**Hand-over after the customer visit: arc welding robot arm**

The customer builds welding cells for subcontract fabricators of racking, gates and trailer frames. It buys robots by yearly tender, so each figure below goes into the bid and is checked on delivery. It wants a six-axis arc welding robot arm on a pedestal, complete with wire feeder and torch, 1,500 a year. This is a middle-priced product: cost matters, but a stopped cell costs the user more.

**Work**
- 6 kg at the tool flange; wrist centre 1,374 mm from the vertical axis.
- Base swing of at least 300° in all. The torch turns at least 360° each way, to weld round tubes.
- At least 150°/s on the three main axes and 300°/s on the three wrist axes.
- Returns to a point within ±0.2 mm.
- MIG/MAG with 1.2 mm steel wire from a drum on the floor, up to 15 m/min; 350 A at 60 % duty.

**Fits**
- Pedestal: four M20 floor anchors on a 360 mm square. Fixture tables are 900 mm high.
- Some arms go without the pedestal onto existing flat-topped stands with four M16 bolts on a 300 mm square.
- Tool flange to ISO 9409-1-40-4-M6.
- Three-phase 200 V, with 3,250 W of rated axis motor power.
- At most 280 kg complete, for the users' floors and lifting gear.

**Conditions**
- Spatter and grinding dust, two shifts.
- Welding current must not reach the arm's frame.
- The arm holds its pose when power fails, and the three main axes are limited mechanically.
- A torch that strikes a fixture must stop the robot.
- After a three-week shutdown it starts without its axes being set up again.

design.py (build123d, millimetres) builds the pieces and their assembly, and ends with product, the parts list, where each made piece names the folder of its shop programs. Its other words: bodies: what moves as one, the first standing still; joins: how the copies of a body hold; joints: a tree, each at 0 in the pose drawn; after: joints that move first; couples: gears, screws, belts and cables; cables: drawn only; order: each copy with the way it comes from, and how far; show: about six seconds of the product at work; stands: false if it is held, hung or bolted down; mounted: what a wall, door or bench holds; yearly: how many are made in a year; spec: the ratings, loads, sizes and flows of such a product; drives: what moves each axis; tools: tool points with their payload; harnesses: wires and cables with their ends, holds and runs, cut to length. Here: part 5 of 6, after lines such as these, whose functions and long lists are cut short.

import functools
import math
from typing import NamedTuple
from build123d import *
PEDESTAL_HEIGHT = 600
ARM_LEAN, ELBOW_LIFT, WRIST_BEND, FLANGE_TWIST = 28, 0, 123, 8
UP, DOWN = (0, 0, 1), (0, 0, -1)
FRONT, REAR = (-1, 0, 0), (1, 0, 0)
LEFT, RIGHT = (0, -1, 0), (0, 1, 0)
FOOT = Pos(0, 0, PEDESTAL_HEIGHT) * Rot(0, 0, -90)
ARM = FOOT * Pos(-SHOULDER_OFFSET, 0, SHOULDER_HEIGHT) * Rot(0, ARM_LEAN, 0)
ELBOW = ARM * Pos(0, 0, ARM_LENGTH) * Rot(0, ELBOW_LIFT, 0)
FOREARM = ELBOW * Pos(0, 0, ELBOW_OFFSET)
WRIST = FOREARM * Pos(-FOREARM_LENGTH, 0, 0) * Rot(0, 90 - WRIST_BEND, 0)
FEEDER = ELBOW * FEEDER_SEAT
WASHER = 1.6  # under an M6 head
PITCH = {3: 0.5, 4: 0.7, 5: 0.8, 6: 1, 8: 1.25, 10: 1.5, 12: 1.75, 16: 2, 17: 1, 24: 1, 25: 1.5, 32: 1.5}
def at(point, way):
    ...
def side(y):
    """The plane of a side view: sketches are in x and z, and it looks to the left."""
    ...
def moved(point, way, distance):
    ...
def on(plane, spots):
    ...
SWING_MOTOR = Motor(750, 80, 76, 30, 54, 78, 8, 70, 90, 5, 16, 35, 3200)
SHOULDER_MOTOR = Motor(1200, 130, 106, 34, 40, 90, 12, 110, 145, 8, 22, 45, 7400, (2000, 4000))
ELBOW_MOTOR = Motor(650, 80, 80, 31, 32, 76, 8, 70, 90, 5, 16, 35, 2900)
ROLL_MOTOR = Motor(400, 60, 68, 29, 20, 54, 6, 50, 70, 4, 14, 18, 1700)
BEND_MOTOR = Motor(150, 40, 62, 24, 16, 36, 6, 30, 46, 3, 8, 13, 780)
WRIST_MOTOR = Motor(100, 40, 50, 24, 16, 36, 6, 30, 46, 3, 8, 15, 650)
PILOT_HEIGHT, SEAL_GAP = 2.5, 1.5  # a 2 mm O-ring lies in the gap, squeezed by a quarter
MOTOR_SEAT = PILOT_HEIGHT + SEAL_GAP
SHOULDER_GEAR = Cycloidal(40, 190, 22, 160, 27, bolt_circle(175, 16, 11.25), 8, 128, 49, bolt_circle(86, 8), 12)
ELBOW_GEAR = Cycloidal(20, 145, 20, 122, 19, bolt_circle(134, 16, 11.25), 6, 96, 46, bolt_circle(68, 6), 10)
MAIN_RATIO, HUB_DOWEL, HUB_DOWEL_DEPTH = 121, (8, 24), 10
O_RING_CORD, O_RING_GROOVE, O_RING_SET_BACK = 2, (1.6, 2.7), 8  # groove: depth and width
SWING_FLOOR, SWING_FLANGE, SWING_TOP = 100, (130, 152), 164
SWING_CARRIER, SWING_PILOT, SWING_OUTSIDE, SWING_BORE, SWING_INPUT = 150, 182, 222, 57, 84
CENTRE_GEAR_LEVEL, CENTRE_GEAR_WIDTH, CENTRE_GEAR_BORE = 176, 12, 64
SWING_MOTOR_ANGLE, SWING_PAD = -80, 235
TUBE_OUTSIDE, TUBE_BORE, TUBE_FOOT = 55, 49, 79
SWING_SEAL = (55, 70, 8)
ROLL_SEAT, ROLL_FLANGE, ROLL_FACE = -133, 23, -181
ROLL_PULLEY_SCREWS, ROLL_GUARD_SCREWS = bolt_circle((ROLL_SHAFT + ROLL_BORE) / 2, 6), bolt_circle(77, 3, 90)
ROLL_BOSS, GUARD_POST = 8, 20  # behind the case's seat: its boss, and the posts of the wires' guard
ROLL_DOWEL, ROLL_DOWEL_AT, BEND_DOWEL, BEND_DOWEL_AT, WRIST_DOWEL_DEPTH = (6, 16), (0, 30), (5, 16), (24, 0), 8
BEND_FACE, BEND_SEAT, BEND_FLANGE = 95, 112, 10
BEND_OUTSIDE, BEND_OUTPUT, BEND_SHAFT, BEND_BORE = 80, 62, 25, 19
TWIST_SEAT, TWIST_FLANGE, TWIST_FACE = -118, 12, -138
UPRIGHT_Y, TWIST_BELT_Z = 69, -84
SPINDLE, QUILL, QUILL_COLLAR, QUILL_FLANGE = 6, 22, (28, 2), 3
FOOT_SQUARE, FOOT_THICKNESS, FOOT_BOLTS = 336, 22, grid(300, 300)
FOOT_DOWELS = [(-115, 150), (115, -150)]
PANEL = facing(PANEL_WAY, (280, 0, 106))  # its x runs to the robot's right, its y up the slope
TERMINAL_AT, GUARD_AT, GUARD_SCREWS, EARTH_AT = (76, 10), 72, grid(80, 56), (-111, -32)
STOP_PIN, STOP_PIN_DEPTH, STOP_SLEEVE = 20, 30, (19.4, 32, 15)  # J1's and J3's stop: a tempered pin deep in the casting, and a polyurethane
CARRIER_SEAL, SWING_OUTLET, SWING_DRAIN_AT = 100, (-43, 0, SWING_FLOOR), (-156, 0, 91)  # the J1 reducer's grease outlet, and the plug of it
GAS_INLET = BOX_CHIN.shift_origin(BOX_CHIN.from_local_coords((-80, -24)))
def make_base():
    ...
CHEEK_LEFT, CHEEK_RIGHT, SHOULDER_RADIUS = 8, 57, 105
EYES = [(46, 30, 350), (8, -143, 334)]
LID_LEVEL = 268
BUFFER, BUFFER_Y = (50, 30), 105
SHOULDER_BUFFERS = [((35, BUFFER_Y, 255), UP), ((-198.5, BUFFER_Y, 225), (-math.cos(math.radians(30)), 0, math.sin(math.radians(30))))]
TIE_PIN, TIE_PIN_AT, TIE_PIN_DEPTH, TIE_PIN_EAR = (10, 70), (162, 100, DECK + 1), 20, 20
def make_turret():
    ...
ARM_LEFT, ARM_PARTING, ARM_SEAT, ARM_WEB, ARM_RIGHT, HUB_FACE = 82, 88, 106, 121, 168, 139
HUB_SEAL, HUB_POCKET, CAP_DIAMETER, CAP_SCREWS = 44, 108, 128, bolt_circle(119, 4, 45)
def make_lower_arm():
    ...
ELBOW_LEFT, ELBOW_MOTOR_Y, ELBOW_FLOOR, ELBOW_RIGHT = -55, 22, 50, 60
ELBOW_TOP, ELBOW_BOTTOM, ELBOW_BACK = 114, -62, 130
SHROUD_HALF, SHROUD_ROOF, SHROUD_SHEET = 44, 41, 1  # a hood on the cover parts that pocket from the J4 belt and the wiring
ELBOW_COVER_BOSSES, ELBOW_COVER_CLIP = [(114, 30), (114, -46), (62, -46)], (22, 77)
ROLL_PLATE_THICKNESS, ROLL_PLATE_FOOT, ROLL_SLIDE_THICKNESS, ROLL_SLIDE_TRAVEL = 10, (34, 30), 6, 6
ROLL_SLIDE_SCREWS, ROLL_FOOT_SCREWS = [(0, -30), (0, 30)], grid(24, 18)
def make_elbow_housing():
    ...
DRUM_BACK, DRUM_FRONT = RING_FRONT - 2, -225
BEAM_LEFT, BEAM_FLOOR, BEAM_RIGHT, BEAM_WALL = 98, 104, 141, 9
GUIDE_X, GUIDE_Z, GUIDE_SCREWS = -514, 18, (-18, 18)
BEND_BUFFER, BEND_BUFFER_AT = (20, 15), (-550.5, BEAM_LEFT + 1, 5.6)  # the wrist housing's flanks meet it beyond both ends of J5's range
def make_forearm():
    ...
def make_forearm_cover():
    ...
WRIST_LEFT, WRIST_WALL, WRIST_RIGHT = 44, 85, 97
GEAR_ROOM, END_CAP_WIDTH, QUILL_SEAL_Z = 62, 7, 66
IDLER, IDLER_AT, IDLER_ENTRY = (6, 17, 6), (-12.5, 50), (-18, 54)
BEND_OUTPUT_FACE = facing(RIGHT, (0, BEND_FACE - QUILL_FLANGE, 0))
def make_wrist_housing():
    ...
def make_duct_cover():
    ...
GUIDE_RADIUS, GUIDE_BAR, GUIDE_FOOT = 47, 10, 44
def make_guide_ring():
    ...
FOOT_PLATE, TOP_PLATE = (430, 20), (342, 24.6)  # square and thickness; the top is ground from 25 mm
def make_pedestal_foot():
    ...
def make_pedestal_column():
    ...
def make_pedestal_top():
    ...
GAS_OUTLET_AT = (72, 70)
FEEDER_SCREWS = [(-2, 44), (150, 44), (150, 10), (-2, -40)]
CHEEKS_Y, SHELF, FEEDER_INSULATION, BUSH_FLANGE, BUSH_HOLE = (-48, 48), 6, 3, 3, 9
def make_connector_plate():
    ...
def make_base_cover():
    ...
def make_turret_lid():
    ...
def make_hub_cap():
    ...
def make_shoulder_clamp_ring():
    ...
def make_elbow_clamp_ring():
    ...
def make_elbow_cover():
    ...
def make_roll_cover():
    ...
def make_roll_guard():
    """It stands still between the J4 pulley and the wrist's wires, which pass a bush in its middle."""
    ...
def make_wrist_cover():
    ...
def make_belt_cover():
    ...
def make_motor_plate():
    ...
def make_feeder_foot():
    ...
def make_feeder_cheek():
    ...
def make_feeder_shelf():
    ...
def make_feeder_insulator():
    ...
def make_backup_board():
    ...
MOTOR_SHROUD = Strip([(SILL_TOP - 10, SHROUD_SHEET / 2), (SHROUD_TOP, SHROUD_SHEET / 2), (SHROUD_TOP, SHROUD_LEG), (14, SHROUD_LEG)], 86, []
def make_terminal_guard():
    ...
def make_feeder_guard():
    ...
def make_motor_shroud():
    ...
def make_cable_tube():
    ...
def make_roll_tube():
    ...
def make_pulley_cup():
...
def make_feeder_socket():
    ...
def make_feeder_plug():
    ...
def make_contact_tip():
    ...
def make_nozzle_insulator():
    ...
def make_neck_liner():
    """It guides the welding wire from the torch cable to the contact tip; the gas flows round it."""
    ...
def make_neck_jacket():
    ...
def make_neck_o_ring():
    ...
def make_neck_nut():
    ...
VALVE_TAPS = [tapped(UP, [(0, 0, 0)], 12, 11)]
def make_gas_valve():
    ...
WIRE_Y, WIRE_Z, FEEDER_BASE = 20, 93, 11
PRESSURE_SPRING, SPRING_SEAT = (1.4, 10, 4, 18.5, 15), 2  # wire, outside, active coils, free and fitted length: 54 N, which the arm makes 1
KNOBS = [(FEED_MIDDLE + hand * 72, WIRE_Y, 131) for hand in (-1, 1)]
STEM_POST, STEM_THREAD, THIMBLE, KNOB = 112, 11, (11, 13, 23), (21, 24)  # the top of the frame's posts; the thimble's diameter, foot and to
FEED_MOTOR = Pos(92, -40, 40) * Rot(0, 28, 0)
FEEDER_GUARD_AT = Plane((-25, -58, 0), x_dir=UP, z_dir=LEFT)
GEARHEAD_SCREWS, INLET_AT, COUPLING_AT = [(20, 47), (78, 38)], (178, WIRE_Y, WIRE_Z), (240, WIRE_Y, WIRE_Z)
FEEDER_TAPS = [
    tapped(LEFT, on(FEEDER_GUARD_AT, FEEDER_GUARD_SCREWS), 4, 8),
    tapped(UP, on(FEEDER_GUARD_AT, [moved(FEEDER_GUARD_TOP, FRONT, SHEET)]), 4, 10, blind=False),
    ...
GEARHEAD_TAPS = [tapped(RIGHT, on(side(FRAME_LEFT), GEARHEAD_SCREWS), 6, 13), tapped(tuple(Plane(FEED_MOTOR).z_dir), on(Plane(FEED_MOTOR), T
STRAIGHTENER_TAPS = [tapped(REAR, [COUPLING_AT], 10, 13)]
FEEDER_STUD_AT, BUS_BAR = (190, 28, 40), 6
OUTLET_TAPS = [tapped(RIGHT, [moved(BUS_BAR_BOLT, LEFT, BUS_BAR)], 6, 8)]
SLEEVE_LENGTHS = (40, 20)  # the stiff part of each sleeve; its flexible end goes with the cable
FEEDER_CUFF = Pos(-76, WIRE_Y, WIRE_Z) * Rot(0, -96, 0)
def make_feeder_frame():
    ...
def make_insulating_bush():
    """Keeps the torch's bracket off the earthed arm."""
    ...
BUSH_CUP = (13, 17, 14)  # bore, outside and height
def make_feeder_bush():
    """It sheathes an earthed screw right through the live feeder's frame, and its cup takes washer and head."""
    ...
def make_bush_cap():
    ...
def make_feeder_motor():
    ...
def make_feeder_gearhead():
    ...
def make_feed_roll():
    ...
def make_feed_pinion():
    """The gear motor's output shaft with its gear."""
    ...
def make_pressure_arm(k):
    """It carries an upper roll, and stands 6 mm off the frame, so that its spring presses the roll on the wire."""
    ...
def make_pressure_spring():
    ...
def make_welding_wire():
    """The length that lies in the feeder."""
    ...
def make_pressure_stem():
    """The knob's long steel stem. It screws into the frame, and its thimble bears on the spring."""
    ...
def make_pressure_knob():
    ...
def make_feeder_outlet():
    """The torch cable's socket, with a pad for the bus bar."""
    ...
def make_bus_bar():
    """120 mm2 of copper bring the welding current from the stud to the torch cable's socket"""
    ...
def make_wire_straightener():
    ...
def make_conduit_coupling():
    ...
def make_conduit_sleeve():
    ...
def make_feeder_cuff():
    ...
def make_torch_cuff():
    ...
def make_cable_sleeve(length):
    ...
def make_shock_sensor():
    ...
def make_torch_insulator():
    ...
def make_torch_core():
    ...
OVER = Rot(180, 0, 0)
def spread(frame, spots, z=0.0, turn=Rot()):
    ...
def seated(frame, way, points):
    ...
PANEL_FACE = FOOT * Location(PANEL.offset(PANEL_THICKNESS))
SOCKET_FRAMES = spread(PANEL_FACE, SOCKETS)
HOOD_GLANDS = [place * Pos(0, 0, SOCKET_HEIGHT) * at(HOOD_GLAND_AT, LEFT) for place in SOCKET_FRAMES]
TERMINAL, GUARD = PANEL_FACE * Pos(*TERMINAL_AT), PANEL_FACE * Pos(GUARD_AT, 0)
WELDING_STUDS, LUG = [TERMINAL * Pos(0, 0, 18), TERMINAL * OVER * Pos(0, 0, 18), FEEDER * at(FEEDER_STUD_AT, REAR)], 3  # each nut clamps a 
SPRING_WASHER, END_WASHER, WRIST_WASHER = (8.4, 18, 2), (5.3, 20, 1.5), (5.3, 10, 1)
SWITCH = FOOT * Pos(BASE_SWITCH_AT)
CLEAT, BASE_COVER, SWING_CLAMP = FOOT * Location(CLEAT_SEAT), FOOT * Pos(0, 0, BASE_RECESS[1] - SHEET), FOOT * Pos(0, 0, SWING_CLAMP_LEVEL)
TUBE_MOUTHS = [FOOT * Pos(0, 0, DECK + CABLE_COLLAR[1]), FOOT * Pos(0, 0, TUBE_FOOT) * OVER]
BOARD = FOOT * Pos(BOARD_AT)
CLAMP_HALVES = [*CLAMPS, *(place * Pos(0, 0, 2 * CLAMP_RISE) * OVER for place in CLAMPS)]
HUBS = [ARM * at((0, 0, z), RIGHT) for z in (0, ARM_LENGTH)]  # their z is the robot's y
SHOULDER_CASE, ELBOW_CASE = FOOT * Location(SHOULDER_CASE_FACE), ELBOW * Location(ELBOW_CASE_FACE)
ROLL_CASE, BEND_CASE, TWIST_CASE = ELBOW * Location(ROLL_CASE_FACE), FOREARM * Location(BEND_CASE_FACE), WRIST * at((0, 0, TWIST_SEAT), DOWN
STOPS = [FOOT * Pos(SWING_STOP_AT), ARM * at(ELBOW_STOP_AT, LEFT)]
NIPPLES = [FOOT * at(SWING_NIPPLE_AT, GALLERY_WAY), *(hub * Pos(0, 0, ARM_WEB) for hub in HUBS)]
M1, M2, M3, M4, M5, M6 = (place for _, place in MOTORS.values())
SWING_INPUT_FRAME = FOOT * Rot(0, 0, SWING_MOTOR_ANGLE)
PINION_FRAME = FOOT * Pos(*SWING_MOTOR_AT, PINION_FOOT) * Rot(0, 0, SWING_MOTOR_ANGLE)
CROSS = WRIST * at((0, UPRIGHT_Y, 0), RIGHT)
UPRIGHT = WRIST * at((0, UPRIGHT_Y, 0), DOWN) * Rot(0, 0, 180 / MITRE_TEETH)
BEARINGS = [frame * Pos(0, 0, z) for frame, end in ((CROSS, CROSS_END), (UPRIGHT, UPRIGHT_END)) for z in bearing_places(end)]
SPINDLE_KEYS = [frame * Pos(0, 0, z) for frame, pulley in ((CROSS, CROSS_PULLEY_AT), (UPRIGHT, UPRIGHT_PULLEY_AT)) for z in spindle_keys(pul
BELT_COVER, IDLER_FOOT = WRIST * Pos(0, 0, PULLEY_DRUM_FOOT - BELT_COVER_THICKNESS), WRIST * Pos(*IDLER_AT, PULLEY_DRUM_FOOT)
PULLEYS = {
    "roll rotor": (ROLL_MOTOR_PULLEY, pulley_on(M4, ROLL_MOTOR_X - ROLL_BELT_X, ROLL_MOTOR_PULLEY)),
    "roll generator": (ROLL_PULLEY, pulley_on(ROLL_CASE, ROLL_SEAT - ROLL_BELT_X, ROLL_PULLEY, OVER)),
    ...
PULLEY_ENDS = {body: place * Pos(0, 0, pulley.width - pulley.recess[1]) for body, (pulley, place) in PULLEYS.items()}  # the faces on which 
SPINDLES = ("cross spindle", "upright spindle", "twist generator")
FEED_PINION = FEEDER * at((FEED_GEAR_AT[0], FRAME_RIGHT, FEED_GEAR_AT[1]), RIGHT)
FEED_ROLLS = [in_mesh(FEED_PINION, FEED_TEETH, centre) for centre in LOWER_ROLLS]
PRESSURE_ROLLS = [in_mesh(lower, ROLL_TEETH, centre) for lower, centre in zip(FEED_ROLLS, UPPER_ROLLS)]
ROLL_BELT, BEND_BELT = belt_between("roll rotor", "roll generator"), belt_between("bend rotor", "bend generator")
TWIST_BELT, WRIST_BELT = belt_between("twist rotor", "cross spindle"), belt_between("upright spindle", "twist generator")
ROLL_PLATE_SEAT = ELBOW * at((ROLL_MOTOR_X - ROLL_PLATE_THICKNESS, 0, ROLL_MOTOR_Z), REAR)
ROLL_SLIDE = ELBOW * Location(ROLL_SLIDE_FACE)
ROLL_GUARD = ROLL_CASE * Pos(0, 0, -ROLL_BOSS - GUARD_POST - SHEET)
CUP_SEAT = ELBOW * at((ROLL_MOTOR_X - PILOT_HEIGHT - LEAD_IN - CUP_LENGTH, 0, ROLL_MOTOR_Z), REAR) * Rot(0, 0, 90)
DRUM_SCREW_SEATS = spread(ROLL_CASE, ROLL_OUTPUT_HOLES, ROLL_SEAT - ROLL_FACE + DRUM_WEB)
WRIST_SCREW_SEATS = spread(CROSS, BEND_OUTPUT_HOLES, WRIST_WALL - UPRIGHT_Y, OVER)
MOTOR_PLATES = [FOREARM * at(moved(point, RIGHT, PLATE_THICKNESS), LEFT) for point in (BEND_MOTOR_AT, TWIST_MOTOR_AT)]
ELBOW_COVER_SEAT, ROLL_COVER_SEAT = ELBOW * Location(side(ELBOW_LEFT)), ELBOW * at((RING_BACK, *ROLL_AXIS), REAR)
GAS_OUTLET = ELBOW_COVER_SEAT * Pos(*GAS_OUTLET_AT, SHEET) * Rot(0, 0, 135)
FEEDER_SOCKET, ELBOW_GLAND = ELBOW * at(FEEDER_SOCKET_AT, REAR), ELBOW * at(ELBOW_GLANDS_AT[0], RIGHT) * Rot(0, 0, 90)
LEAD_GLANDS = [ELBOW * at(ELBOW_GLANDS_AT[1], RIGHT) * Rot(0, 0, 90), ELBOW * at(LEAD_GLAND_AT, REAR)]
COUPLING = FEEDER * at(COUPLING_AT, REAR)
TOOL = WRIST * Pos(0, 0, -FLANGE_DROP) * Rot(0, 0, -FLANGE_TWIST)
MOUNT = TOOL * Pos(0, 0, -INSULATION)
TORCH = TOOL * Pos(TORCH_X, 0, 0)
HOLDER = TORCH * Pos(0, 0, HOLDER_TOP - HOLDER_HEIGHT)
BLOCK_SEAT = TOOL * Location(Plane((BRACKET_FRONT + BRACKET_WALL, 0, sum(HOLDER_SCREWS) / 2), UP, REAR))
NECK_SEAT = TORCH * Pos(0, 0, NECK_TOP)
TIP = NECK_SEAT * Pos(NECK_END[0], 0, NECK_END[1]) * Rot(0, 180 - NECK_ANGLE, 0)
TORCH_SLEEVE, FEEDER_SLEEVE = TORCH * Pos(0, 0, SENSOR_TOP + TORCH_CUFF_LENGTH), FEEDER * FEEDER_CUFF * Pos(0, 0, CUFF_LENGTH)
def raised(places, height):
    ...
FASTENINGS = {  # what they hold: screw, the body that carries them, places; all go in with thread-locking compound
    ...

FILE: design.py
    "pinch": ("Cap screw M5x20", "flange", seated(HOLDER, LEFT, on(side(-PINCH_EARS / 2), PINCH_SCREWS))),
}


def places_of(screw):
    return [place for kind, _, places in FASTENINGS.values() if kind == screw for place in places]


if __name__ == "__main__":
    assembly = Compound(children=[
        FOOT * Pos(0, 0, -PEDESTAL_HEIGHT) * make_pedestal_foot(),  # Pedestal foot-1
        Pos(0, 0, FOOT_PLATE[1]) * make_pedestal_column(),  # Pedestal column-1
        FOOT * Pos(0, 0, -TOP_PLATE[1]) * make_pedestal_top(),  # Pedestal top-1
        *[place * make_ring(0, 10, 30) for place in spread(FOOT, FOOT_DOWELS, -14)],  # Foot dowel
        *[place * make_ring(17, 30, 3) for place in spread(FOOT, FOOT_BOLTS, FOOT_THICKNESS)],  # Foot washer
        *[place * make_nut(16, 24, 14.8) for place in spread(FOOT, FOOT_BOLTS, -TOP_PLATE[1], OVER)],  # Foot nut
        FOOT * make_base(),  # Base-1
        BASE_COVER * make_base_cover(),  # Base cover-1
        FOOT * Location(PANEL) * make_connector_plate(),  # Connector plate-1
        SOCKET_FRAMES[0] * make_bulkhead_socket(MOTOR_CODING),  # Bulkhead socket-1
        SOCKET_FRAMES[1] * make_bulkhead_socket(SIGNAL_CODING),  # Signal socket-1
        *[place * make_locking_clip() for place in SOCKET_FRAMES],  # Locking clip
        SOCKET_FRAMES[0] * Pos(0, 0, SOCKET_HEIGHT) * make_hood(MOTOR_CODING),  # Hood-1
        SOCKET_FRAMES[1] * Pos(0, 0, SOCKET_HEIGHT) * make_hood(SIGNAL_CODING),  # Signal hood-1
        *[place * make_hood_gland() for place in HOOD_GLANDS],  # Hood gland
        TERMINAL * make_welding_terminal(),  # Welding terminal-1
        *[place * make_ring(*SPRING_WASHER) for place in raised(WELDING_STUDS, LUG)],  # Terminal washer
        *[place * make_nut(8, 13, 6.8) for place in raised(WELDING_STUDS, LUG + SPRING_WASHER[2])],  # Terminal nut
        *[place * make_terminal_boot() for place in WELDING_STUDS[::2]],  # Terminal boot
        PANEL_FACE * Pos(*EARTH_AT) * make_ring(5.3, 10, 0.6),  # Earth lock washer-1
        GUARD * make_terminal_guard(),  # Terminal guard-1
        CLEAT * make_lead_cleat(),  # Lead cleat-1
        FOOT * Location(GAS_INLET) * make_hose_union(),  # Hose union-1
        SWITCH * make_limit_switch(),  # Overrun switch-1
        *[place * make_stop_pin() for place in STOPS],  # Stop pin
        *[place * make_ring(*STOP_SLEEVE) for place in STOPS],  # Stop sleeve
        *[FOOT * at(*seat) * make_buffer(*BUFFER, 10) for seat in SHOULDER_BUFFERS],  # Buffer
        FOREARM * at(BEND_BUFFER_AT, LEFT) * make_buffer(*BEND_BUFFER, 8),  # Bend buffer-1
        *[place * make_grease_nipple() for place in NIPPLES],  # Grease nipple
        FOOT * Pos(0, 0, SWING_FLOOR - SWING_SEAL[2]) * make_lip_seal(),  # Swing seal-1
        FOOT * Pos(0, 0, SWING_FLOOR - SEAL_GAP / 2) * make_face_seal(CARRIER_SEAL),  # Carrier O-ring-1
        *[place * Pos(0, 0, MOTOR_SEAT - SEAL_GAP / 2) * make_face_seal(SWING_MOTOR.pilot) for place in (M1, M3)],  # Motor O-ring
        M2 * Pos(0, 0, MOTOR_SEAT - SEAL_GAP / 2) * make_face_seal(SHOULDER_MOTOR.pilot),  # Large motor O-ring-1
        *[hub * Pos(0, 0, ARM_SEAT + SEAL_GAP / 2) * make_face_seal(HUB_SEAL) for hub in HUBS],  # Hub O-ring
        FOOT * make_swing_carrier(),  # Swing reducer carrier-1
        FOOT * make_swing_case(),  # Swing reducer case-1
        SWING_INPUT_FRAME * make_swing_input(),  # Swing reducer input-1
        FOOT * Pos(0, 0, SWING_FLANGE[1] + O_RING_SET_BACK) * make_o_ring(SWING_PILOT),  # Swing O-ring-1
        SWING_INPUT_FRAME * Pos(0, 0, CENTRE_GEAR_LEVEL) * make_centre_gear(),  # Centre gear-1
        PINION_FRAME * make_swing_pinion(),  # Swing pinion-1
        PINION_FRAME * Pos(0, 0, -3) * make_pinion_washer(),  # Pinion washer-1
        M1 * make_stator(SWING_MOTOR),  # Swing stator-1
        M1 * Rot(0, 0, -SWING_MOTOR_ANGLE) * make_rotor(SWING_MOTOR),  # Swing rotor-1
        M1 * make_brake(SWING_MOTOR),  # Swing brake-1
        M1 * make_encoder(SWING_MOTOR),  # Swing encoder-1
        FOOT * make_turret(),  # Turret-1
        FOOT * Pos(0, 0, TUBE_FOOT) * make_cable_tube(),  # Cable tube-1
        *[place * make_tube_bush() for place in TUBE_MOUTHS],  # Tube bush
        SWING_CLAMP * make_swing_clamp(),  # Swing clamp-1
        SWING_CLAMP * make_swing_clamp_cap(),  # Swing clamp cap-1
        FOOT * at(TIE_PIN_AT, RIGHT) * Pos(0, 0, -TIE_PIN_DEPTH) * make_ring(0, *TIE_PIN),  # Tie pin-1
        BOARD * make_backup_board(),  # Backup board-1
        FOOT * Pos(0, 0, LID_LEVEL) * make_turret_lid(),  # Turret lid-1
        *[place * make_eye_bolt() for place in seated(FOOT, UP, EYES)],  # Eye bolt
        SHOULDER_CASE * make_cycloidal_case(SHOULDER_GEAR),  # Shoulder reducer case-1
        HUBS[0] * Pos(0, 0, CHEEK_RIGHT) * make_cycloidal_output(SHOULDER_GEAR),  # Shoulder reducer output-1
        SHOULDER_CASE * Rot(0, 0, 90) * make_input_gear(SHOULDER_MOTOR, CHEEK_LEFT - CHEEK_RIGHT),  # Shoulder reducer input-1
        SHOULDER_CASE * Pos(0, 0, -O_RING_SET_BACK) * make_o_ring(SHOULDER_GEAR.pilot),  # Shoulder O-ring-1
        M2 * make_stator(SHOULDER_MOTOR),  # Shoulder stator-1
        M2 * make_rotor(SHOULDER_MOTOR),  # Shoulder rotor-1
        M2 * make_brake(SHOULDER_MOTOR),  # Shoulder brake-1
        M2 * make_encoder(SHOULDER_MOTOR),  # Shoulder encoder-1
        ARM * make_lower_arm(),  # Lower arm-1
        *[hub * Pos(*gear.dowel, ARM_SEAT - HUB_DOWEL_DEPTH) * make_ring(0, *HUB_DOWEL) for hub, gear in zip(HUBS, (SHOULDER_GEAR, ELBOW_GEAR))],  # Hub dowel
        HUBS[0] * Pos(0, 0, ARM_WEB) * make_shoulder_clamp_ring(),  # Shoulder clamp ring-1
        HUBS[1] * Pos(0, 0, ARM_WEB) * make_elbow_clamp_ring(),  # Elbow clamp ring-1
        *[hub * Pos(0, 0, HUB_FACE) * make_hub_cap() for hub in HUBS],  # Hub cap
        *[place * make_harness_clamp() for place in CLAMP_HALVES],  # Harness clamp
        ELBOW_CASE * make_cycloidal_case(ELBOW_GEAR),  # Elbow reducer case-1
        HUBS[1] * Pos(0, 0, ELBOW_RIGHT) * make_cycloidal_output(ELBOW_GEAR),  # Elbow reducer output-1
        ELBOW_CASE * Rot(0, 0, 90) * make_input_gear(ELBOW_MOTOR, ELBOW_MOTOR_Y - ELBOW_RIGHT),  # Elbow reducer input-1
        ELBOW_CASE * Pos(0, 0, -O_RING_SET_BACK) * make_o_ring(ELBOW_GEAR.pilot),  # Elbow O-ring-1
        M3 * make_stator(ELBOW_MOTOR),  # Elbow stator-1
        M3 * make_rotor(ELBOW_MOTOR),  # Elbow rotor-1
        M3 * make_brake(ELBOW_MOTOR),  # Elbow brake-1
        M3 * make_encoder(ELBOW_MOTOR),  # Elbow encoder-1
        ELBOW * make_elbow_housing(),  # Elbow housing-1
        ELBOW_COVER_SEAT * make_elbow_cover(),  # Elbow cover-1
        ELBOW * Location(Plane((-SHROUD_HALF - SHROUD_SHEET, ELBOW_LEFT + MOTOR_SHROUD.width / 2, 0), UP, REAR)) * make_motor_shroud(),  # Motor shroud-1
        ELBOW_COVER_SEAT * Pos(*ELBOW_COVER_CLIP) * OVER * make_nut(4, 7, 3.2),  # Cover nut-1
        ROLL_COVER_SEAT * make_roll_cover(),  # Roll cover-1
        ELBOW * make_duct_cover(),  # Duct cover-1
        ELBOW_GLAND * make_gland(BUNDLE),  # Harness gland-1
        *[place * make_gland(WELDING_LEAD) for place in LEAD_GLANDS],  # Lead gland
        ELBOW_COVER_SEAT * Pos(*GAS_OUTLET_AT) * make_gas_valve(),  # Gas valve-1
        GAS_OUTLET * make_elbow_fitting(),  # Gas fitting-1
        FEEDER_SOCKET * make_feeder_socket(),  # Feeder socket-1
        FEEDER_SOCKET * make_feeder_plug(),  # Feeder plug-1
        ROLL_CASE * make_roll_case(),  # Roll reducer case-1
        ROLL_CASE * make_roll_output(),  # Roll reducer output-1
        ROLL_CASE * make_roll_generator(),  # Roll wave generator-1
        PULLEYS["roll generator"][1] * make_roll_pulley(),  # Roll pulley-1
        PULLEYS["roll rotor"][1] * make_roll_motor_pulley(),  # Roll motor pulley-1
        PULLEY_ENDS["roll rotor"] * make_ring(*END_WASHER),  # Pulley washer-1
        CUP_SEAT * make_pulley_cup(),  # Pulley cup-1
        *[place * make_guard_post() for place in spread(ROLL_CASE, ROLL_GUARD_SCREWS, -ROLL_BOSS, OVER)],  # Guard post
        ROLL_GUARD * make_roll_guard(),  # Roll guard-1
        ROLL_GUARD * make_guard_bush(),  # Guard bush-1

        ROLL_CASE * Pos(*ROLL_DOWEL_AT, ROLL_SEAT - ROLL_FACE - WRIST_DOWEL_DEPTH) * make_ring(0, *ROLL_DOWEL),  # Roll dowel-1
        *[place * make_ring(6.4, 12, WASHER) for place in DRUM_SCREW_SEATS],  # Forearm washer
        ROLL_BELT[0] * make_belt(ROLL_MOTOR_PULLEY, ROLL_PULLEY, ROLL_BELT[1], 9),  # Roll belt-1
        ROLL_PLATE_SEAT * make_roll_motor_plate(),  # Roll motor plate-1
        ROLL_SLIDE * make_roll_slide(),  # Roll slide-1
        *[place * make_ring(6.4, 12, WASHER) for place in spread(ROLL_SLIDE, ROLL_SLIDE_SCREWS, ROLL_SLIDE_THICKNESS)],  # Slide washer
        M4 * make_stator(ROLL_MOTOR),  # Roll stator-1
        M4 * make_rotor(ROLL_MOTOR),  # Roll rotor-1
        M4 * make_brake(ROLL_MOTOR),  # Roll brake-1
        M4 * make_encoder(ROLL_MOTOR),  # Roll encoder-1
        FOREARM * make_forearm(),  # Forearm-1
        FOREARM * make_forearm_cover(),  # Forearm cover-1
        FOREARM * at((ROLL_FACE - 2, 0, 0), REAR) * make_roll_tube(),  # Roll tube-1
        FOREARM * at((DRUM_FRONT, 0, 0), FRONT) * make_drum_plug(),  # Drum plug-1
        FOREARM * Pos(GUIDE_X, BEAM_LEFT - GUIDE_FOOT, GUIDE_Z) * make_guide_ring(),  # Guide ring-1
        *[place * make_motor_plate() for place in MOTOR_PLATES],  # Motor plate
        M5 * make_stator(BEND_MOTOR),  # Bend stator-1
        M5 * make_rotor(BEND_MOTOR),  # Bend rotor-1
        M5 * make_brake(BEND_MOTOR),  # Bend brake-1
        M5 * make_encoder(BEND_MOTOR),  # Bend encoder-1
        M6 * make_stator(WRIST_MOTOR),  # Wrist stator-1
        M6 * make_rotor(WRIST_MOTOR),  # Wrist rotor-1
        M6 * make_brake(WRIST_MOTOR),  # Wrist brake-1
        M6 * make_encoder(WRIST_MOTOR),  # Wrist encoder-1
        PULLEYS["bend rotor"][1] * make_bend_motor_pulley(),  # Bend motor pulley-1
        PULLEYS["twist rotor"][1] * make_wrist_motor_pulley(),  # Wrist motor pulley-1
        *[PULLEY_ENDS[body] * make_motor_pulley_flange() for body in ("bend rotor", "twist rotor")],  # Motor pulley flange
        PULLEYS["bend generator"][1] * make_bend_pulley(),  # Bend pulley-1
        PULLEY_ENDS["bend generator"] * make_bend_pulley_nut(),  # Bend pulley nut-1
        *[PULLEYS[body][1] * make_spindle_pulley() for body in SPINDLES],  # Spindle pulley
        *[PULLEY_ENDS[body] * make_spindle_flange() for body in SPINDLES],  # Spindle flange
        *[PULLEY_ENDS[body] * Pos(0, 0, END_FLANGE) * make_nut(SPINDLE, 10, 3) for body in SPINDLES],  # Spindle nut
        BEND_BELT[0] * make_belt(BEND_MOTOR_PULLEY, BEND_PULLEY, BEND_BELT[1], 6),  # Bend belt-1
        TWIST_BELT[0] * make_belt(WRIST_MOTOR_PULLEY, SPINDLE_PULLEY, TWIST_BELT[1], 6),  # Twist belt-1
        WRIST_BELT[0] * make_belt(SPINDLE_PULLEY, SPINDLE_PULLEY, WRIST_BELT[1], 6, (UPRIGHT_Y - IDLER_AT[1], -IDLER_AT[0])),  # Wrist belt-1
        BEND_CASE * make_bend_case(),  # Bend reducer case-1
        WRIST * at((0, BEND_SEAT, 0), RIGHT) * make_bend_output(),  # Bend reducer output-1
        BEND_CASE * make_bend_generator(),  # Bend wave generator-1
        WRIST * make_wrist_housing(),  # Wrist housing-1
        CROSS * Pos(*BEND_DOWEL_AT, BEND_FACE - UPRIGHT_Y + WRIST_DOWEL_DEPTH) * OVER * make_ring(0, *BEND_DOWEL),  # Bend dowel-1
        *[place * make_ring(*WRIST_WASHER) for place in WRIST_SCREW_SEATS],  # Wrist washer
        WRIST * at((0, WRIST_LEFT, 0), RIGHT) * make_end_cap(),  # End cap-1
        WRIST * Location(BEND_OUTPUT_FACE.offset(-SEAL_GAP / 2)) * make_face_seal(BEND_OUTPUT),  # Cross quill O-ring-1
        UPRIGHT * Pos(0, 0, QUILL_SEAL_Z) * make_o_ring(QUILL),  # Upright quill O-ring-1
        *[place * make_spindle_seal() for place in raised((CROSS, UPRIGHT), SPINDLE_SEAL_Z)],  # Spindle seal
        WRIST * Location(side(WRIST_LEFT)) * make_wrist_cover(),  # Wrist cover-1
        BELT_COVER * make_belt_cover(),  # Belt cover-1
        IDLER_FOOT * make_idler_post(),  # Idler post-1
        IDLER_FOOT * Pos(0, 0, IDLER_SEAT) * make_inner_ring(*IDLER),  # Idler inner ring-1
        IDLER_FOOT * Pos(0, 0, IDLER_SEAT) * make_outer_ring(*IDLER),  # Idler outer ring-1
        CROSS * make_cross_quill(),  # Cross quill-1
        CROSS * make_cross_spindle(),  # Cross spindle-1
        UPRIGHT * make_upright_quill(),  # Upright quill-1
        UPRIGHT * make_upright_spindle(),  # Upright spindle-1
        *[place * make_inner_ring(*BEARING_696) for place in BEARINGS],  # Bearing inner ring
        *[place * make_outer_ring(*BEARING_696) for place in BEARINGS],  # Bearing outer ring
        *[place * OVER * make_ring(*WAVE_WASHER) for place in BEARINGS[1::2]],  # Wave washer
        *[place * make_spindle_key() for place in SPINDLE_KEYS],  # Spindle key
        *[place * make_mitre_gear() for place in (CROSS, UPRIGHT)],  # Mitre gear
        TWIST_CASE * make_twist_case(),  # Twist reducer case-1
        TWIST_CASE * Rot(0, 0, FLANGE_TWIST) * make_twist_output(),  # Twist reducer output-1
        TWIST_CASE * make_twist_generator(),  # Twist wave generator-1
        TWIST_CASE * make_wrist_ring(),  # Wrist ring-1
        TOOL * make_tool_flange(),  # Tool flange-1
        MOUNT * make_insulating_flange(),  # Insulating flange-1
        MOUNT * Pos(*TOOL_DOWEL, -6.5) * make_ring(0, 6, 20),  # Tool dowel-1
        MOUNT * make_torch_bracket(),  # Torch bracket-1
        *[place * make_insulating_bush() for place in spread(MOUNT, TOOL_SCREWS, -BRACKET_WALL, OVER)],  # Insulating bush
        *[place * make_ring(6.4, 12, WASHER) for place in spread(MOUNT, TOOL_SCREWS, -BRACKET_WALL - BUSH_FLANGE, OVER)],  # Torch washer
        BLOCK_SEAT * make_backing_block(),  # Backing block-1
        HOLDER * make_torch_holder(),  # Torch holder-1
        HOLDER * at(SENSOR_KEY_AT, LEFT) * make_ring(0, *SENSOR_KEY),  # Sensor key-1
        TORCH * make_shock_sensor(),  # Shock sensor-1
        TORCH * make_torch_insulator(),  # Torch insulator-1
        TORCH * make_torch_core(),  # Torch core-1
        NECK_SEAT * make_neck_spigot(),  # Neck spigot-1
        NECK_SEAT * at((NECK_KEY_HOLE.depth - NECK_LAND / 2, 0, NECK_KEY_Z), FRONT) * make_ring(0, *NECK_KEY),  # Neck key-1
        NECK_SEAT * Pos(0, 0, NECK_SEAL_Z) * make_neck_o_ring(),  # Neck O-ring-1
        NECK_SEAT * make_neck_nut(),  # Neck nut-1
        NECK_SEAT * make_neck_jacket(),  # Neck jacket-1
        NECK_SEAT * make_torch_neck(),  # Torch neck-1
        TIP * make_tip_holder(),  # Tip holder-1
        TIP * Pos(0, 0, TIP_SEAT) * make_contact_tip(),  # Contact tip-1
        NECK_SEAT * make_neck_liner(),  # Neck liner-1
        TIP * make_nozzle_insulator(),  # Nozzle insulator-1
        TIP * make_gas_nozzle(),  # Gas nozzle-1
        TORCH * Pos(0, 0, SENSOR_TOP) * make_torch_cuff(),  # Torch cuff-1
        TORCH_SLEEVE * make_cable_sleeve(SLEEVE_LENGTHS[0]),  # Torch sleeve-1
        ELBOW * Pos(0, 0, ELBOW_TOP - 2) * make_feeder_foot(),  # Feeder foot-1
        *[ELBOW * Location(side(y)) * make_feeder_cheek() for y in CHEEKS_Y],  # Feeder cheek
        FEEDER * Pos(0, 0, -SHELF - FEEDER_INSULATION) * make_feeder_shelf(),  # Feeder shelf-1
        FEEDER * Pos(0, 0, -FEEDER_INSULATION) * make_feeder_insulator(),  # Feeder insulator-1
        *[place * make_feeder_bush() for place in spread(FEEDER, FEEDER_SCREWS, FEEDER_BASE)],  # Feeder bush
        *[place * make_bush_cap() for place in spread(FEEDER, FEEDER_SCREWS, FEEDER_BASE + BUSH_CUP[2])],  # Bush cap
        *[place * make_ring(6.4, 12, WASHER) for place in spread(FEEDER, FEEDER_SCREWS, FEEDER_BASE + BUSH_FLANGE)],  # Feeder washer
        FEEDER * make_feeder_frame(),  # Feeder frame-1
        FEEDER * make_feeder_gearhead(),  # Feeder gearhead-1
        FEEDER * FEED_MOTOR * make_feeder_motor(),  # Feeder motor-1
        FEED_PINION * make_feed_pinion(),  # Feed pinion-1
        *[place * make_feed_roll() for place in FEED_ROLLS],  # Feed roll
        *[place * make_feed_roll() for place in PRESSURE_ROLLS],  # Pressure roll
        FEEDER * make_pressure_arm(0),  # Pressure arm-1
        FEEDER * make_pressure_arm(1),  # Rear pressure arm-1
        *[FEEDER * Pos(moved(spot, DOWN, SPRING_SEAT)) * make_pressure_spring() for spot in KNOBS],  # Pressure spring
        COUPLING * OVER * make_welding_wire(),  # Welding wire-1
        *[FEEDER * Pos(spot) * make_pressure_stem() for spot in KNOBS],  # Pressure stem
        *[FEEDER * Pos(spot) * make_pressure_knob() for spot in KNOBS],  # Pressure knob
        FEEDER * make_feeder_outlet(),  # Feeder outlet-1
        FEEDER * make_bus_bar(),  # Bus bar-1
        FEEDER * make_wire_straightener(),  # Wire straightener-1
        COUPLING * make_conduit_coupling(),  # Conduit coupling-1
        COUPLING * make_conduit_sleeve(),  # Conduit sleeve-1
        FEEDER * Location(FEEDER_GUARD_AT) * make_feeder_guard(),  # Feeder guard-1
        FEEDER * FEEDER_CUFF * make_feeder_cuff(),  # Feeder cuff-1
        FEEDER_SLEEVE * make_cable_sleeve(SLEEVE_LENGTHS[1]),  # Feeder sleeve-1
        *[place * make_cap_screw(3, 8) for place in places_of("Cap screw M3x8")],  # Cap screw M3x8
        *[place * make_cap_screw(3, 10) for place in places_of("Cap screw M3x10")],  # Cap screw M3x10
        *[place * make_cap_screw(3, 16) for place in places_of("Cap screw M3x16")],  # Cap screw M3x16
        *[place * make_cap_screw(3, 20) for place in places_of("Cap screw M3x20")],  # Cap screw M3x20
        *[place * make_cap_screw(4, 16) for place in places_of("Cap screw M4x16")],  # Cap screw M4x16
        *[place * make_cap_screw(4, 20) for place in places_of("Cap screw M4x20")],  # Cap screw M4x20
        *[place * make_cap_screw(4, 25) for place in places_of("Cap screw M4x25")],  # Cap screw M4x25
        *[place * make_cap_screw(4, 150) for place in places_of("Tie bolt M4x150")],  # Tie bolt M4x150
        *[place * make_cap_screw(5, 12) for place in places_of("Cap screw M5x12")],  # Cap screw M5x12
        *[place * make_cap_screw(5, 16) for place in places_of("Cap screw M5x16")],  # Cap screw M5x16
        *[place * make_cap_screw(5, 16) for place in places_of("Earth screw M5x16")],  # Earth screw M5x16
        *[place * make_cap_screw(5, 20) for place in places_of("Cap screw M5x20")],  # Cap screw M5x20
        *[place * make_cap_screw(5, 30) for place in places_of("Cap screw M5x30")],  # Cap screw M5x30
        *[place * make_cap_screw(5, 40) for place in places_of("Cap screw M5x40")],  # Cap screw M5x40
        *[place * make_cap_screw(6, 12) for place in places_of("Cap screw M6x12")],  # Cap screw M6x12
        *[place * make_cap_screw(6, 20) for place in places_of("Cap screw M6x20")],  # Cap screw M6x20
        *[place * make_cap_screw(6, 25) for place in places_of("Cap screw M6x25")],  # Cap screw M6x25
        *[place * make_cap_screw(6, 30) for place in places_of("Cap screw M6x30")],  # Cap screw M6x30
        *[place * make_cap_screw(6, 35) for place in places_of("Cap screw M6x35")],  # Cap screw M6x35
        *[place * make_cap_screw(6, 40) for place in places_of("Cap screw M6x40")],  # Cap screw M6x40
        *[place * make_cap_screw(6, 50) for place in places_of("Cap screw M6x50")],  # Cap screw M6x50
        *[place * make_cap_screw(8, 25) for place in places_of("Cap screw M8x25")],  # Cap screw M8x25
        *[place * make_cap_screw(8, 35) for place in places_of("Cap screw M8x35")],  # Cap screw M8x35
        *[place * make_cap_screw(10, 35) for place in places_of("Cap screw M10x35")],  # Cap screw M10x35
        *[place * make_cap_screw(12, 35) for place in places_of("Cap screw M12x35")],  # Cap screw M12x35
        *[place * make_cap_screw(16, 70) for place in places_of("Cap screw M16x70")],  # Cap screw M16x70
        *[place * make_button_screw(3, 8) for place in places_of("Button screw M3x8")],  # Button screw M3x8
        *[place * make_button_screw(4, 6) for place in places_of("Button screw M4x6")],  # Button screw M4x6
        *[place * make_button_screw(4, 8) for place in places_of("Button screw M4x8")],  # Button screw M4x8
        *[place * make_button_screw(4, 10) for place in places_of("Button screw M4x10")],  # Button screw M4x10
        *[place * make_button_screw(4, 12) for place in places_of("Button screw M4x12")],  # Button screw M4x12
        *[place * make_button_screw(5, 12) for place in places_of("Button screw M5x12")],  # Button screw M5x12
        *[place * make_set_screw(4, 5) for place in places_of("Set screw M4x5")],  # Set screw M4x5
        *[place * make_set_screw(6, 10) for place in places_of("Set screw M6x10")],  # Set screw M6x10
        *[place * make_set_screw(8, 8) for place in places_of("Set screw M8x8")],  # Set screw M8x8
        *[place * make_set_screw(10, 10) for place in places_of("Set screw M10x10")],  # Set screw M10x10
    ])


# ---------------------------------------------------------------- product
WHITE, GREY, BLACK, BLACK_ANODISED = "#e6e4dc paint", "#4a4b4a paint", "#161616 paint", "#1b1b1d anodised"
A356, BAR, SHEET_STEEL, PLATE = "aluminium A356", "aluminium 6061-T6", "steel DC01", "mild steel S235"

MADE = {
    "Pedestal foot": (PLATE, GREY),
    "Pedestal column": (PLATE, GREY),
    "Pedestal top": (PLATE, GREY),
    "Base": ("cast iron", GREY),
    "Base cover": (SHEET_STEEL, GREY),
    "Connector plate": (SHEET_STEEL, GREY),
    "Terminal guard": (SHEET_STEEL, GREY),
    "Centre gear": ("case-hardening steel 16MnCr5", "steel"),
    "Swing pinion": ("case-hardening steel 16MnCr5", "steel"),
    "Pinion washer": ("steel C45", "steel"),
    "Stop pin": ("alloy steel 42CrMo4", "blackened steel"),
    "Turret": ("ductile iron", GREY),
    "Cable tube": ("stainless steel 304", "stainless steel"),
    "Backup board": ("FR4", "green"),
    "Turret lid": (SHEET_STEEL, GREY),
    "Lower arm": (A356, WHITE),
    "Shoulder clamp ring": ("steel C45", "blackened steel"),
    "Elbow clamp ring": ("steel C45", "blackened steel"),
    "Hub cap": (SHEET_STEEL, WHITE),
    "Harness clamp": (BAR, "aluminium"),
    "Swing clamp": (BAR, BLACK_ANODISED),
    "Swing clamp cap": (BAR, BLACK_ANODISED),
    "Elbow housing": (A356, WHITE),
    "Elbow cover": ("aluminium 5052-H32", WHITE),
    "Motor shroud": ("aluminium 5052-H32", WHITE),
    "Roll cover": ("aluminium 5052-H32", "#8d8d88 paint"),
    "Duct cover": (A356, WHITE),
    "Roll pulley": (BAR, "aluminium"),
    "Roll motor pulley": (BAR, "aluminium"),
    "Roll motor plate": (BAR, "aluminium"),
    "Roll slide": (PLATE, "zinc steel"),
    "Pulley cup": (BAR, "aluminium"),
    "Roll guard": ("aluminium 5052-H32", "aluminium"),
    "Forearm": (A356, WHITE),
    "Forearm cover": (A356, WHITE),
    "Roll tube": ("acetal (POM)", "white plastic"),
    "Guide ring": (A356, WHITE),
    "Motor plate": (SHEET_STEEL, "zinc steel"),
    "Wrist motor pulley": (BAR, "aluminium"),
    "Bend motor pulley": (BAR, "aluminium"),
    "Motor pulley flange": ("steel C45", "blackened steel"),
    "Bend pulley": (BAR, "aluminium"),
    "Bend pulley nut": ("steel C45", "blackened steel"),
    "Spindle pulley": (BAR, "aluminium"),
    "Spindle flange": ("steel C45", "blackened steel"),
    "Wrist housing": (A356, WHITE),
    "Wrist ring": (BAR, WHITE),
    "Wrist cover": ("aluminium 5052-H32", WHITE),
    "Belt cover": (SHEET_STEEL, WHITE),
    "Idler post": ("steel C45", "steel"),
    "Cross quill": ("steel C45", "steel"),
    "Cross spindle": ("steel C45", "steel"),
    "Upright quill": ("steel C45", "steel"),
    "Upright spindle": ("steel C45", "steel"),
    "Tool flange": ("steel C45", "blackened steel"),
    "Insulating flange": ("phenolic laminate", "black plastic"),
    "Torch bracket": (BAR, "aluminium"),
    "Backing block": (BAR, BLACK_ANODISED),
    "Torch holder": (BAR, BLACK_ANODISED),
    "Neck spigot": ("brass C360", "brass"),
    "Torch neck": ("copper", "copper"),
    "Tip holder": ("brass C360", "brass"),
    "Gas nozzle": ("copper", "nickel"),
    "Feeder foot": (PLATE, BLACK),
    "Feeder cheek": (PLATE, BLACK),
    "Feeder shelf": (PLATE, BLACK),
    "Feeder insulator": ("phenolic laminate", "black plastic"),
    "Feeder guard": (SHEET_STEEL, "zinc steel"),
    "Pressure spring": ("spring steel", "steel"),
}


def thread(d, start, end, male=True, pitch=None):
    return {"male": male, "d": d, "pitch": pitch or PITCH[d], "from": list(start), "to": list(end)}


def stud(d, z0, z1, male=True, pitch=None):
    return thread(d, (0, 0, z0), (0, 0, z1), male, pitch)


def taps(holes):
    return [thread(hole.d, point, moved(point, hole.way, -hole.depth), False) for hole in holes for point in hole.points]


def bought(name, finish, grams, threads=(), material="steel"):
    return {"bought": name, "finish": finish, "material": material, "grams": round(grams, 1), **({"threads": list(threads)} if threads else {})}


def servo(prefix, motor, cap, body=BLACK):
    name = f"AC servo motor 200 V {motor.watts} W, {motor.rpm[0]} rpm rated and {motor.rpm[1]} at most, {motor.frame} mm frame, with 24 V brake and 17-bit absolute encoder"
    name += ", oil-sealed shaft" * (prefix in ("Swing", "Shoulder", "Elbow"))  # these three shafts stand in their reducers' grease
    size, depth = motor.end_screw
    end = [stud(size, motor.reach, motor.reach - depth, False)]
    return {
        f"{prefix} stator": bought(name, body, 0.52 * motor.grams),
        f"{prefix} rotor": bought(name, "steel", 0.23 * motor.grams, end),
        f"{prefix} brake": bought(name, body, 0.19 * motor.grams),
        f"{prefix} encoder": bought(name, cap, 0.06 * motor.grams, material="aluminium"),
    }


SHAFT_THREADS = {
    "Bend wave generator": [stud(RING_NUT_THREAD, *BEND_SHAFT_THREAD)],
    "Twist wave generator": [stud(SPINDLE, *(TWIST_SEAT - TWIST_BELT_Z - z for z in SPINDLE_THREAD), pitch=SPINDLE_PITCH)],
}


def reducer(name, parts):
    return {piece: bought(name, "steel", grams, [*taps(holes), *SHAFT_THREADS.get(piece, [])]) for piece, (grams, *holes) in parts.items()}


FEEDER_UNIT, CONDUIT_END = "four-roll wire drive with worm gear motor 42 V 65 W and insulated torch socket", "quick coupling M10 for wire conduit, with bend sleeve"
TORCH_BODY = "insulated torch body 350 A with keyed neck seat and shock sensor, 24 V contact"
SOCKET_UNIT, HOOD_UNIT = "heavy-duty bulkhead socket, size 10B, 42 crimp contacts 250 V 10 A", "heavy-duty plug hood, size 10B, 42 contacts, M25"
HOOD_THREAD = [thread(25, HOOD_GLAND_AT, moved(HOOD_GLAND_AT, RIGHT, 9), False)]
STANDARDS = {"Cap screw": "ISO4762", "Earth screw": "ISO4762", "Button screw": "ISO7380", "Set screw": "ISO4026"}
BOUGHT = {
    **{screw: {"bought": screw.replace(kind, standard), "finish": "zinc steel"} for screw, *_ in FASTENINGS.values() for kind, standard in STANDARDS.items() if kind in screw},
    "Tie bolt M4x150": bought("motor tie bolt M4x150", "zinc steel", 16, [stud(4, -130, -150)]),
    **servo("Swing", SWING_MOTOR, "aluminium"),
    **servo("Shoulder", SHOULDER_MOTOR, BLACK),
    **servo("Elbow", ELBOW_MOTOR, "aluminium", "aluminium"),
    **servo("Roll", ROLL_MOTOR, BLACK),
    **servo("Bend", BEND_MOTOR, BLACK),
    **servo("Wrist", WRIST_MOTOR, BLACK),
    **reducer("hollow cycloidal reducer RV-50C, 32.54:1, with main bearings", {"Swing reducer carrier": (7800, *SWING_CARRIER_TAPS), "Swing reducer case": (6200,), "Swing reducer input": (600, *SWING_INPUT_TAPS)}),
    **reducer("cycloidal reducer RV-40E, 121:1, with main bearings", {"Shoulder reducer case": (4000,), "Shoulder reducer output": (5000, SHOULDER_GEAR.taps), "Shoulder reducer input": (300,)}),
    **reducer("cycloidal reducer RV-20E, 121:1, with main bearings", {"Elbow reducer case": (2100,), "Elbow reducer output": (2300, ELBOW_GEAR.taps), "Elbow reducer input": (300,)}),
    **reducer("hollow strain wave reducer, size 32, 50:1, with crossed roller bearing", {"Roll reducer case": (1000, *ROLL_CASE_TAPS), "Roll reducer output": (1750, *ROLL_TAPS), "Roll wave generator": (350, *ROLL_SHAFT_TAPS)}),
    **reducer("hollow strain wave reducer, size 17, 50:1, with crossed roller bearing", {"Bend reducer case": (280,), "Bend reducer output": (360, *BEND_TAPS), "Bend wave generator": (70,)}),
    **reducer("strain wave reducer, size 17, 50:1, with crossed roller bearing", {"Twist reducer case": (280,), "Twist reducer output": (300, *TWIST_TAPS), "Twist wave generator": (9,)}),
    "Foot dowel": {"bought": "ISO2338 10x30"},
    "Tie pin": {"bought": "ISO2338 10x70", "finish": "blackened steel"},
    "Hub dowel": {"bought": "ISO2338 8x24"},
    "Roll dowel": {"bought": "ISO2338 6x16"},
    "Bend dowel": {"bought": "ISO2338 5x16"},
    "Tool dowel": bought("zirconia dowel pin 6 m6 x 20", "white plastic", 3.4, material="ceramic"),
    "Sensor key": {"bought": "ISO2338 4x8"},
    "Neck key": {"bought": "ISO2338 3x6"},
    "Torch washer": {"bought": "ISO7089 M6"},
    "Slide washer": {"bought": "ISO7089 M6"},
    "Forearm washer": {"bought": "ISO7089 M6"},
    "Wrist washer": {"bought": "ISO7089 M5"},
    "Pulley washer": bought("large washer 5.3x20x1.5", "zinc steel", 3.4),
    "Terminal washer": bought("conical spring washer DIN 6796 8", "zinc steel", 3.1, material="spring steel"),  # drawn flat, as tightened
    "Spindle nut": {"bought": "ISO4035 M6x0.75"},
    "Guard post": bought("hexagon spacer M3x20, male and female", "zinc steel", 3.8, [stud(3, 0, -6), stud(3, GUARD_POST, GUARD_POST - 8, False)]),
    "Cover nut": {"bought": "ISO4032 M4"},
    "Foot washer": {"bought": "ISO7089 M16"},
    "Feeder washer": {"bought": "ISO7089 M6"},
    "Insulating bush": bought("insulating shoulder bush for M6", "black plastic", 0.7, material="phenolic laminate"),
    "Feeder bush": bought("insulating cup bush for M6", "black plastic", 2.8, material="PA6-GF30"),
    "Bush cap": bought("sealing plug for a 13 mm hole", "black rubber", 0.9, material="TPE"),
    "Earth lock washer": bought("serrated lock washer DIN 6798 A 5.3", "zinc steel", 0.3),
    "Foot nut": {"bought": "ISO4032 M16"},
    "Terminal nut": {"bought": "ISO4032 M8", "finish": "brass"},
    **{f"Bearing {ring} ring": bought("ball bearing 696-2Z, 6x15x5, greased for life", "steel", grams) for ring, grams in (("inner", 1), ("outer", 2.9))},
    **{f"Idler {ring} ring": bought("ball bearing 606-2RS, 6x17x6", "steel", grams) for ring, grams in (("inner", 1.5), ("outer", 4.5))},
    "Wave washer": bought("wave spring washer for a 15 mm bearing, 2 mm free, 25 N at its fitted 1 mm", "steel", 0.2, material="spring steel"),  # drawn as the room that it fills
    "Spindle key": bought("parallel key DIN 6885 A 2x2x6", "steel", 0.2),
    "Swing O-ring": {"bought": "ORING 179x2"},
    "Shoulder O-ring": {"bought": "ORING 157x2"},
    "Elbow O-ring": {"bought": "ORING 119x2"},
    "Carrier O-ring": {"bought": "ORING 96x2"},
    "Motor O-ring": {"bought": "ORING 66x2"},
    "Large motor O-ring": {"bought": "ORING 106x2"},
    "Hub O-ring": {"bought": "ORING 40x2"},
    "Neck O-ring": {"bought": "ORING 11x1.5", "material": "rubber FKM"},
    "Cross quill O-ring": {"bought": "ORING 58x2"},
    "Upright quill O-ring": {"bought": "ORING 19x2"},
    "Spindle seal": bought("lip seal G 8x12x3", "black rubber", 0.6, material="rubber NBR"),
    "End cap": bought("end cap seal EC 62x7, rubber on a steel cup", "black rubber", 16, material="rubber NBR"),
    "Swing seal": bought("radial shaft seal DIN 3760 A 55x70x8", "black rubber", 22, material="rubber NBR"),
    "Drum plug": bought("domed snap-in cap for a 75 mm hole", "#e6e4dc plastic", 16, material="PA6"),
    "Mitre gear": bought("mitre gear, module 1, 20 teeth, 6 mm bore with keyway and M4 tap, hardened", "steel", 17, taps(MITRE_TAPS)),
    "Roll belt": bought("toothed belt HTD 395-5M-9", "black rubber", 14, material="rubber CR"),
    "Bend belt": bought("toothed belt HTD 654-3M-6", "black rubber", 10, material="rubber CR"),
    "Twist belt": bought("toothed belt HTD 753-3M-6", "black rubber", 11, material="rubber CR"),
    "Wrist belt": bought("toothed belt HTD 216-3M-6", "black rubber", 3, material="rubber CR"),
    "Buffer": bought("stop buffer 50x30, polyurethane 92 Shore A on a steel plate, M10", "black plastic", 110, [stud(10, 0, -12)], "TPU"),
    "Bend buffer": bought("stop buffer 20x15, polyurethane on a steel core, M8", "black plastic", 22, [stud(8, 0, -12)]),
    "Stop sleeve": bought("polyurethane bush 32x15 for a 20 mm pin, 92 Shore A", "black plastic", 9, material="TPU"),
    "Grease nipple": bought("grease nipple DIN 71412 A M8", "zinc steel", 5, [stud(8, 0, -8)]),
    "Eye bolt": bought("eye bolt DIN 580 M10", "zinc steel", 110, [stud(10, 0, -17)]),
    "Lead cleat": bought("split cable clamp block for 15 mm", "black plastic", 34, material="PA6"),
    "Tube bush": bought("conduit end bush with rounded throat, for a 49 mm bore", "white plastic", 8, material="PA6"),
    "Guard bush": bought("snap bush with rounded throat, for a 28 mm hole", "black plastic", 1.5, material="PA6"),
    "Harness gland": bought("split cable gland M32x1.5 for 15 mm", "black plastic", 22, [stud(32, 0, -8)], "PA6"),
    "Lead gland": bought("split cable gland M32x1.5 for 18.5 mm", "black plastic", 22, [stud(32, 0, -8)], "PA6"),
    "Overrun switch": bought("roller plunger limit switch 24 V 1 A, normally closed, 1.5 mm to trip and 5 mm in all", "#2c2d2f plastic", 70, material="PBT-GF30"),
    "Bulkhead socket": bought(f"{SOCKET_UNIT}, male insert, coding pins left", "#8f9291 paint", 130, material="aluminium"),
    "Signal socket": bought(f"{SOCKET_UNIT}, female insert, coding pins right", "#8f9291 paint", 130, material="aluminium"),
    "Locking clip": bought("spring locking clip for size 10B housings", "zinc steel", 25),
    "Hood": bought(f"{HOOD_UNIT}, female insert, coded left", "#8f9291 paint", 190, HOOD_THREAD, "aluminium"),

    "Signal hood": bought(f"{HOOD_UNIT}, male insert, coded right", "#8f9291 paint", 190, HOOD_THREAD, "aluminium"),
    "Hood gland": bought("nickel-plated cable gland M25x1.5", "nickel", 65, [stud(25, 0, -8)], "brass"),
    "Terminal boot": bought("insulating terminal boot for 95 to 120 mm2 lugs", "black rubber", 18, material="rubber EPDM"),
    "Welding terminal": bought("insulated feed-through 350 A, square flange, with M8 studs", "black plastic", 80, [stud(8, 18, 32), stud(8, -18, -32)], "brass"),
    "Hose union": bought("bulkhead union M12 for 12 mm hose outside and 6 mm inside", "brass", 28, [stud(12, 0, -14)], "brass"),
    "Gas fitting": bought("push-in elbow M12 for 6 mm hose", "brass", 30, [stud(12, 0, -10)], "brass"),
    "Gas valve": bought("2/2 solenoid gas valve 24 V 5 W", "black plastic", 130, taps(VALVE_TAPS), "brass"),
    "Feeder socket": bought("round flange socket, 6 contacts 7 A, M20x1", "nickel", 25, [stud(20, 4, 12, pitch=1)], "zinc"),
    "Feeder plug": bought("round plug, 6 contacts 7 A, M20x1", "black plastic", 30, [stud(20, 7, 12, False, 1)], "zinc"),
    "Feeder frame": bought(FEEDER_UNIT, BLACK, 1050, taps(FEEDER_TAPS), "aluminium"),
    "Feeder gearhead": bought(FEEDER_UNIT, "aluminium", 650, taps(GEARHEAD_TAPS), "aluminium"),
    "Feeder motor": bought(FEEDER_UNIT, BLACK, 1500),
    "Feed pinion": bought(FEEDER_UNIT, "steel", 70),
    **{roll: bought(FEEDER_UNIT, "steel", 130) for roll in ("Feed roll", "Pressure roll")},
    **{arm: bought(FEEDER_UNIT, "aluminium", 150, material="aluminium") for arm in ("Pressure arm", "Rear pressure arm")},
    "Welding wire": bought("welding wire G3Si1, 1.2 mm", "copper", 2.7) | {"prop": True},
    "Pressure knob": bought("knurled knob 21 mm on a long steel stem M6", "black plastic", 9, material="PA6"),
    "Pressure stem": bought("knurled knob 21 mm on a long steel stem M6", "steel", 21, [stud(6, -10, STEM_POST - STEM_THREAD - KNOBS[0][2])]),
    "Feeder outlet": bought(FEEDER_UNIT, "brass", 340, [*taps(OUTLET_TAPS), thread(20, FEEDER_CUFF.position, (FEEDER_CUFF * Pos(0, 0, 22)).position, pitch=1.5)], "brass"),
    "Bus bar": bought(FEEDER_UNIT, "copper", 380, [thread(8, FEEDER_STUD_AT, moved(FEEDER_STUD_AT, REAR, 14))], "copper"),
    "Wire straightener": bought("three-roll wire straightener, M10", "aluminium", 220, [*taps(STRAIGHTENER_TAPS), thread(10, INLET_AT, moved(INLET_AT, FRONT, 10))], "aluminium"),
    "Conduit coupling": bought(CONDUIT_END, "brass", 120, [stud(10, 0, -10), stud(12, 56, 45, False)], "brass"),
    "Conduit sleeve": bought(CONDUIT_END, "black plastic", 25, [stud(12, 56, 48)], "PA6"),
    "Feeder cuff": bought("torch cable's feeder end, with cuff and bend sleeve", "#b3202c plastic", 220, [stud(20, 0, 22, False, 1.5)], "PA6"),
    "Feeder sleeve": bought("torch cable's feeder end, with cuff and bend sleeve", "black plastic", 5, material="PA6"),
    "Torch cuff": bought("torch cable's torch end, with cuff and bend sleeve", "#b3202c plastic", 160, [stud(16, 0, -12, pitch=1.5)], "PA6"),
    "Torch sleeve": bought("torch cable's torch end, with cuff and bend sleeve", "black plastic", 9, material="PA6"),
    "Shock sensor": bought(TORCH_BODY, BLACK, 330, material="aluminium"),
    "Torch insulator": bought(TORCH_BODY, "black plastic", 30, material="phenolic laminate"),
    "Torch core": bought(TORCH_BODY, "brass", 400, [stud(NECK_THREAD, SENSOR_FOOT, NECK_TOP + NECK_MOUTH, pitch=1.5), stud(16, SENSOR_TOP, SENSOR_TOP - 15, False, 1.5)], "brass"),
    "Neck nut": bought("swan neck union nut M26x1.5, brass in an insulating shell", "black plastic", 45, [stud(NECK_THREAD, SENSOR_FOOT - NECK_TOP - 2, 1, False, 1.5)], "brass"),
    "Neck jacket": bought("silicone and glass-fibre insulating sleeve 16x1.5, 260 deg C", "black rubber", 14, material="silicone"),
    "Contact tip": bought("contact tip M6 for 1.2 mm wire", "copper", 10, [stud(6, 0, -TIP_THREAD)], "copper"),
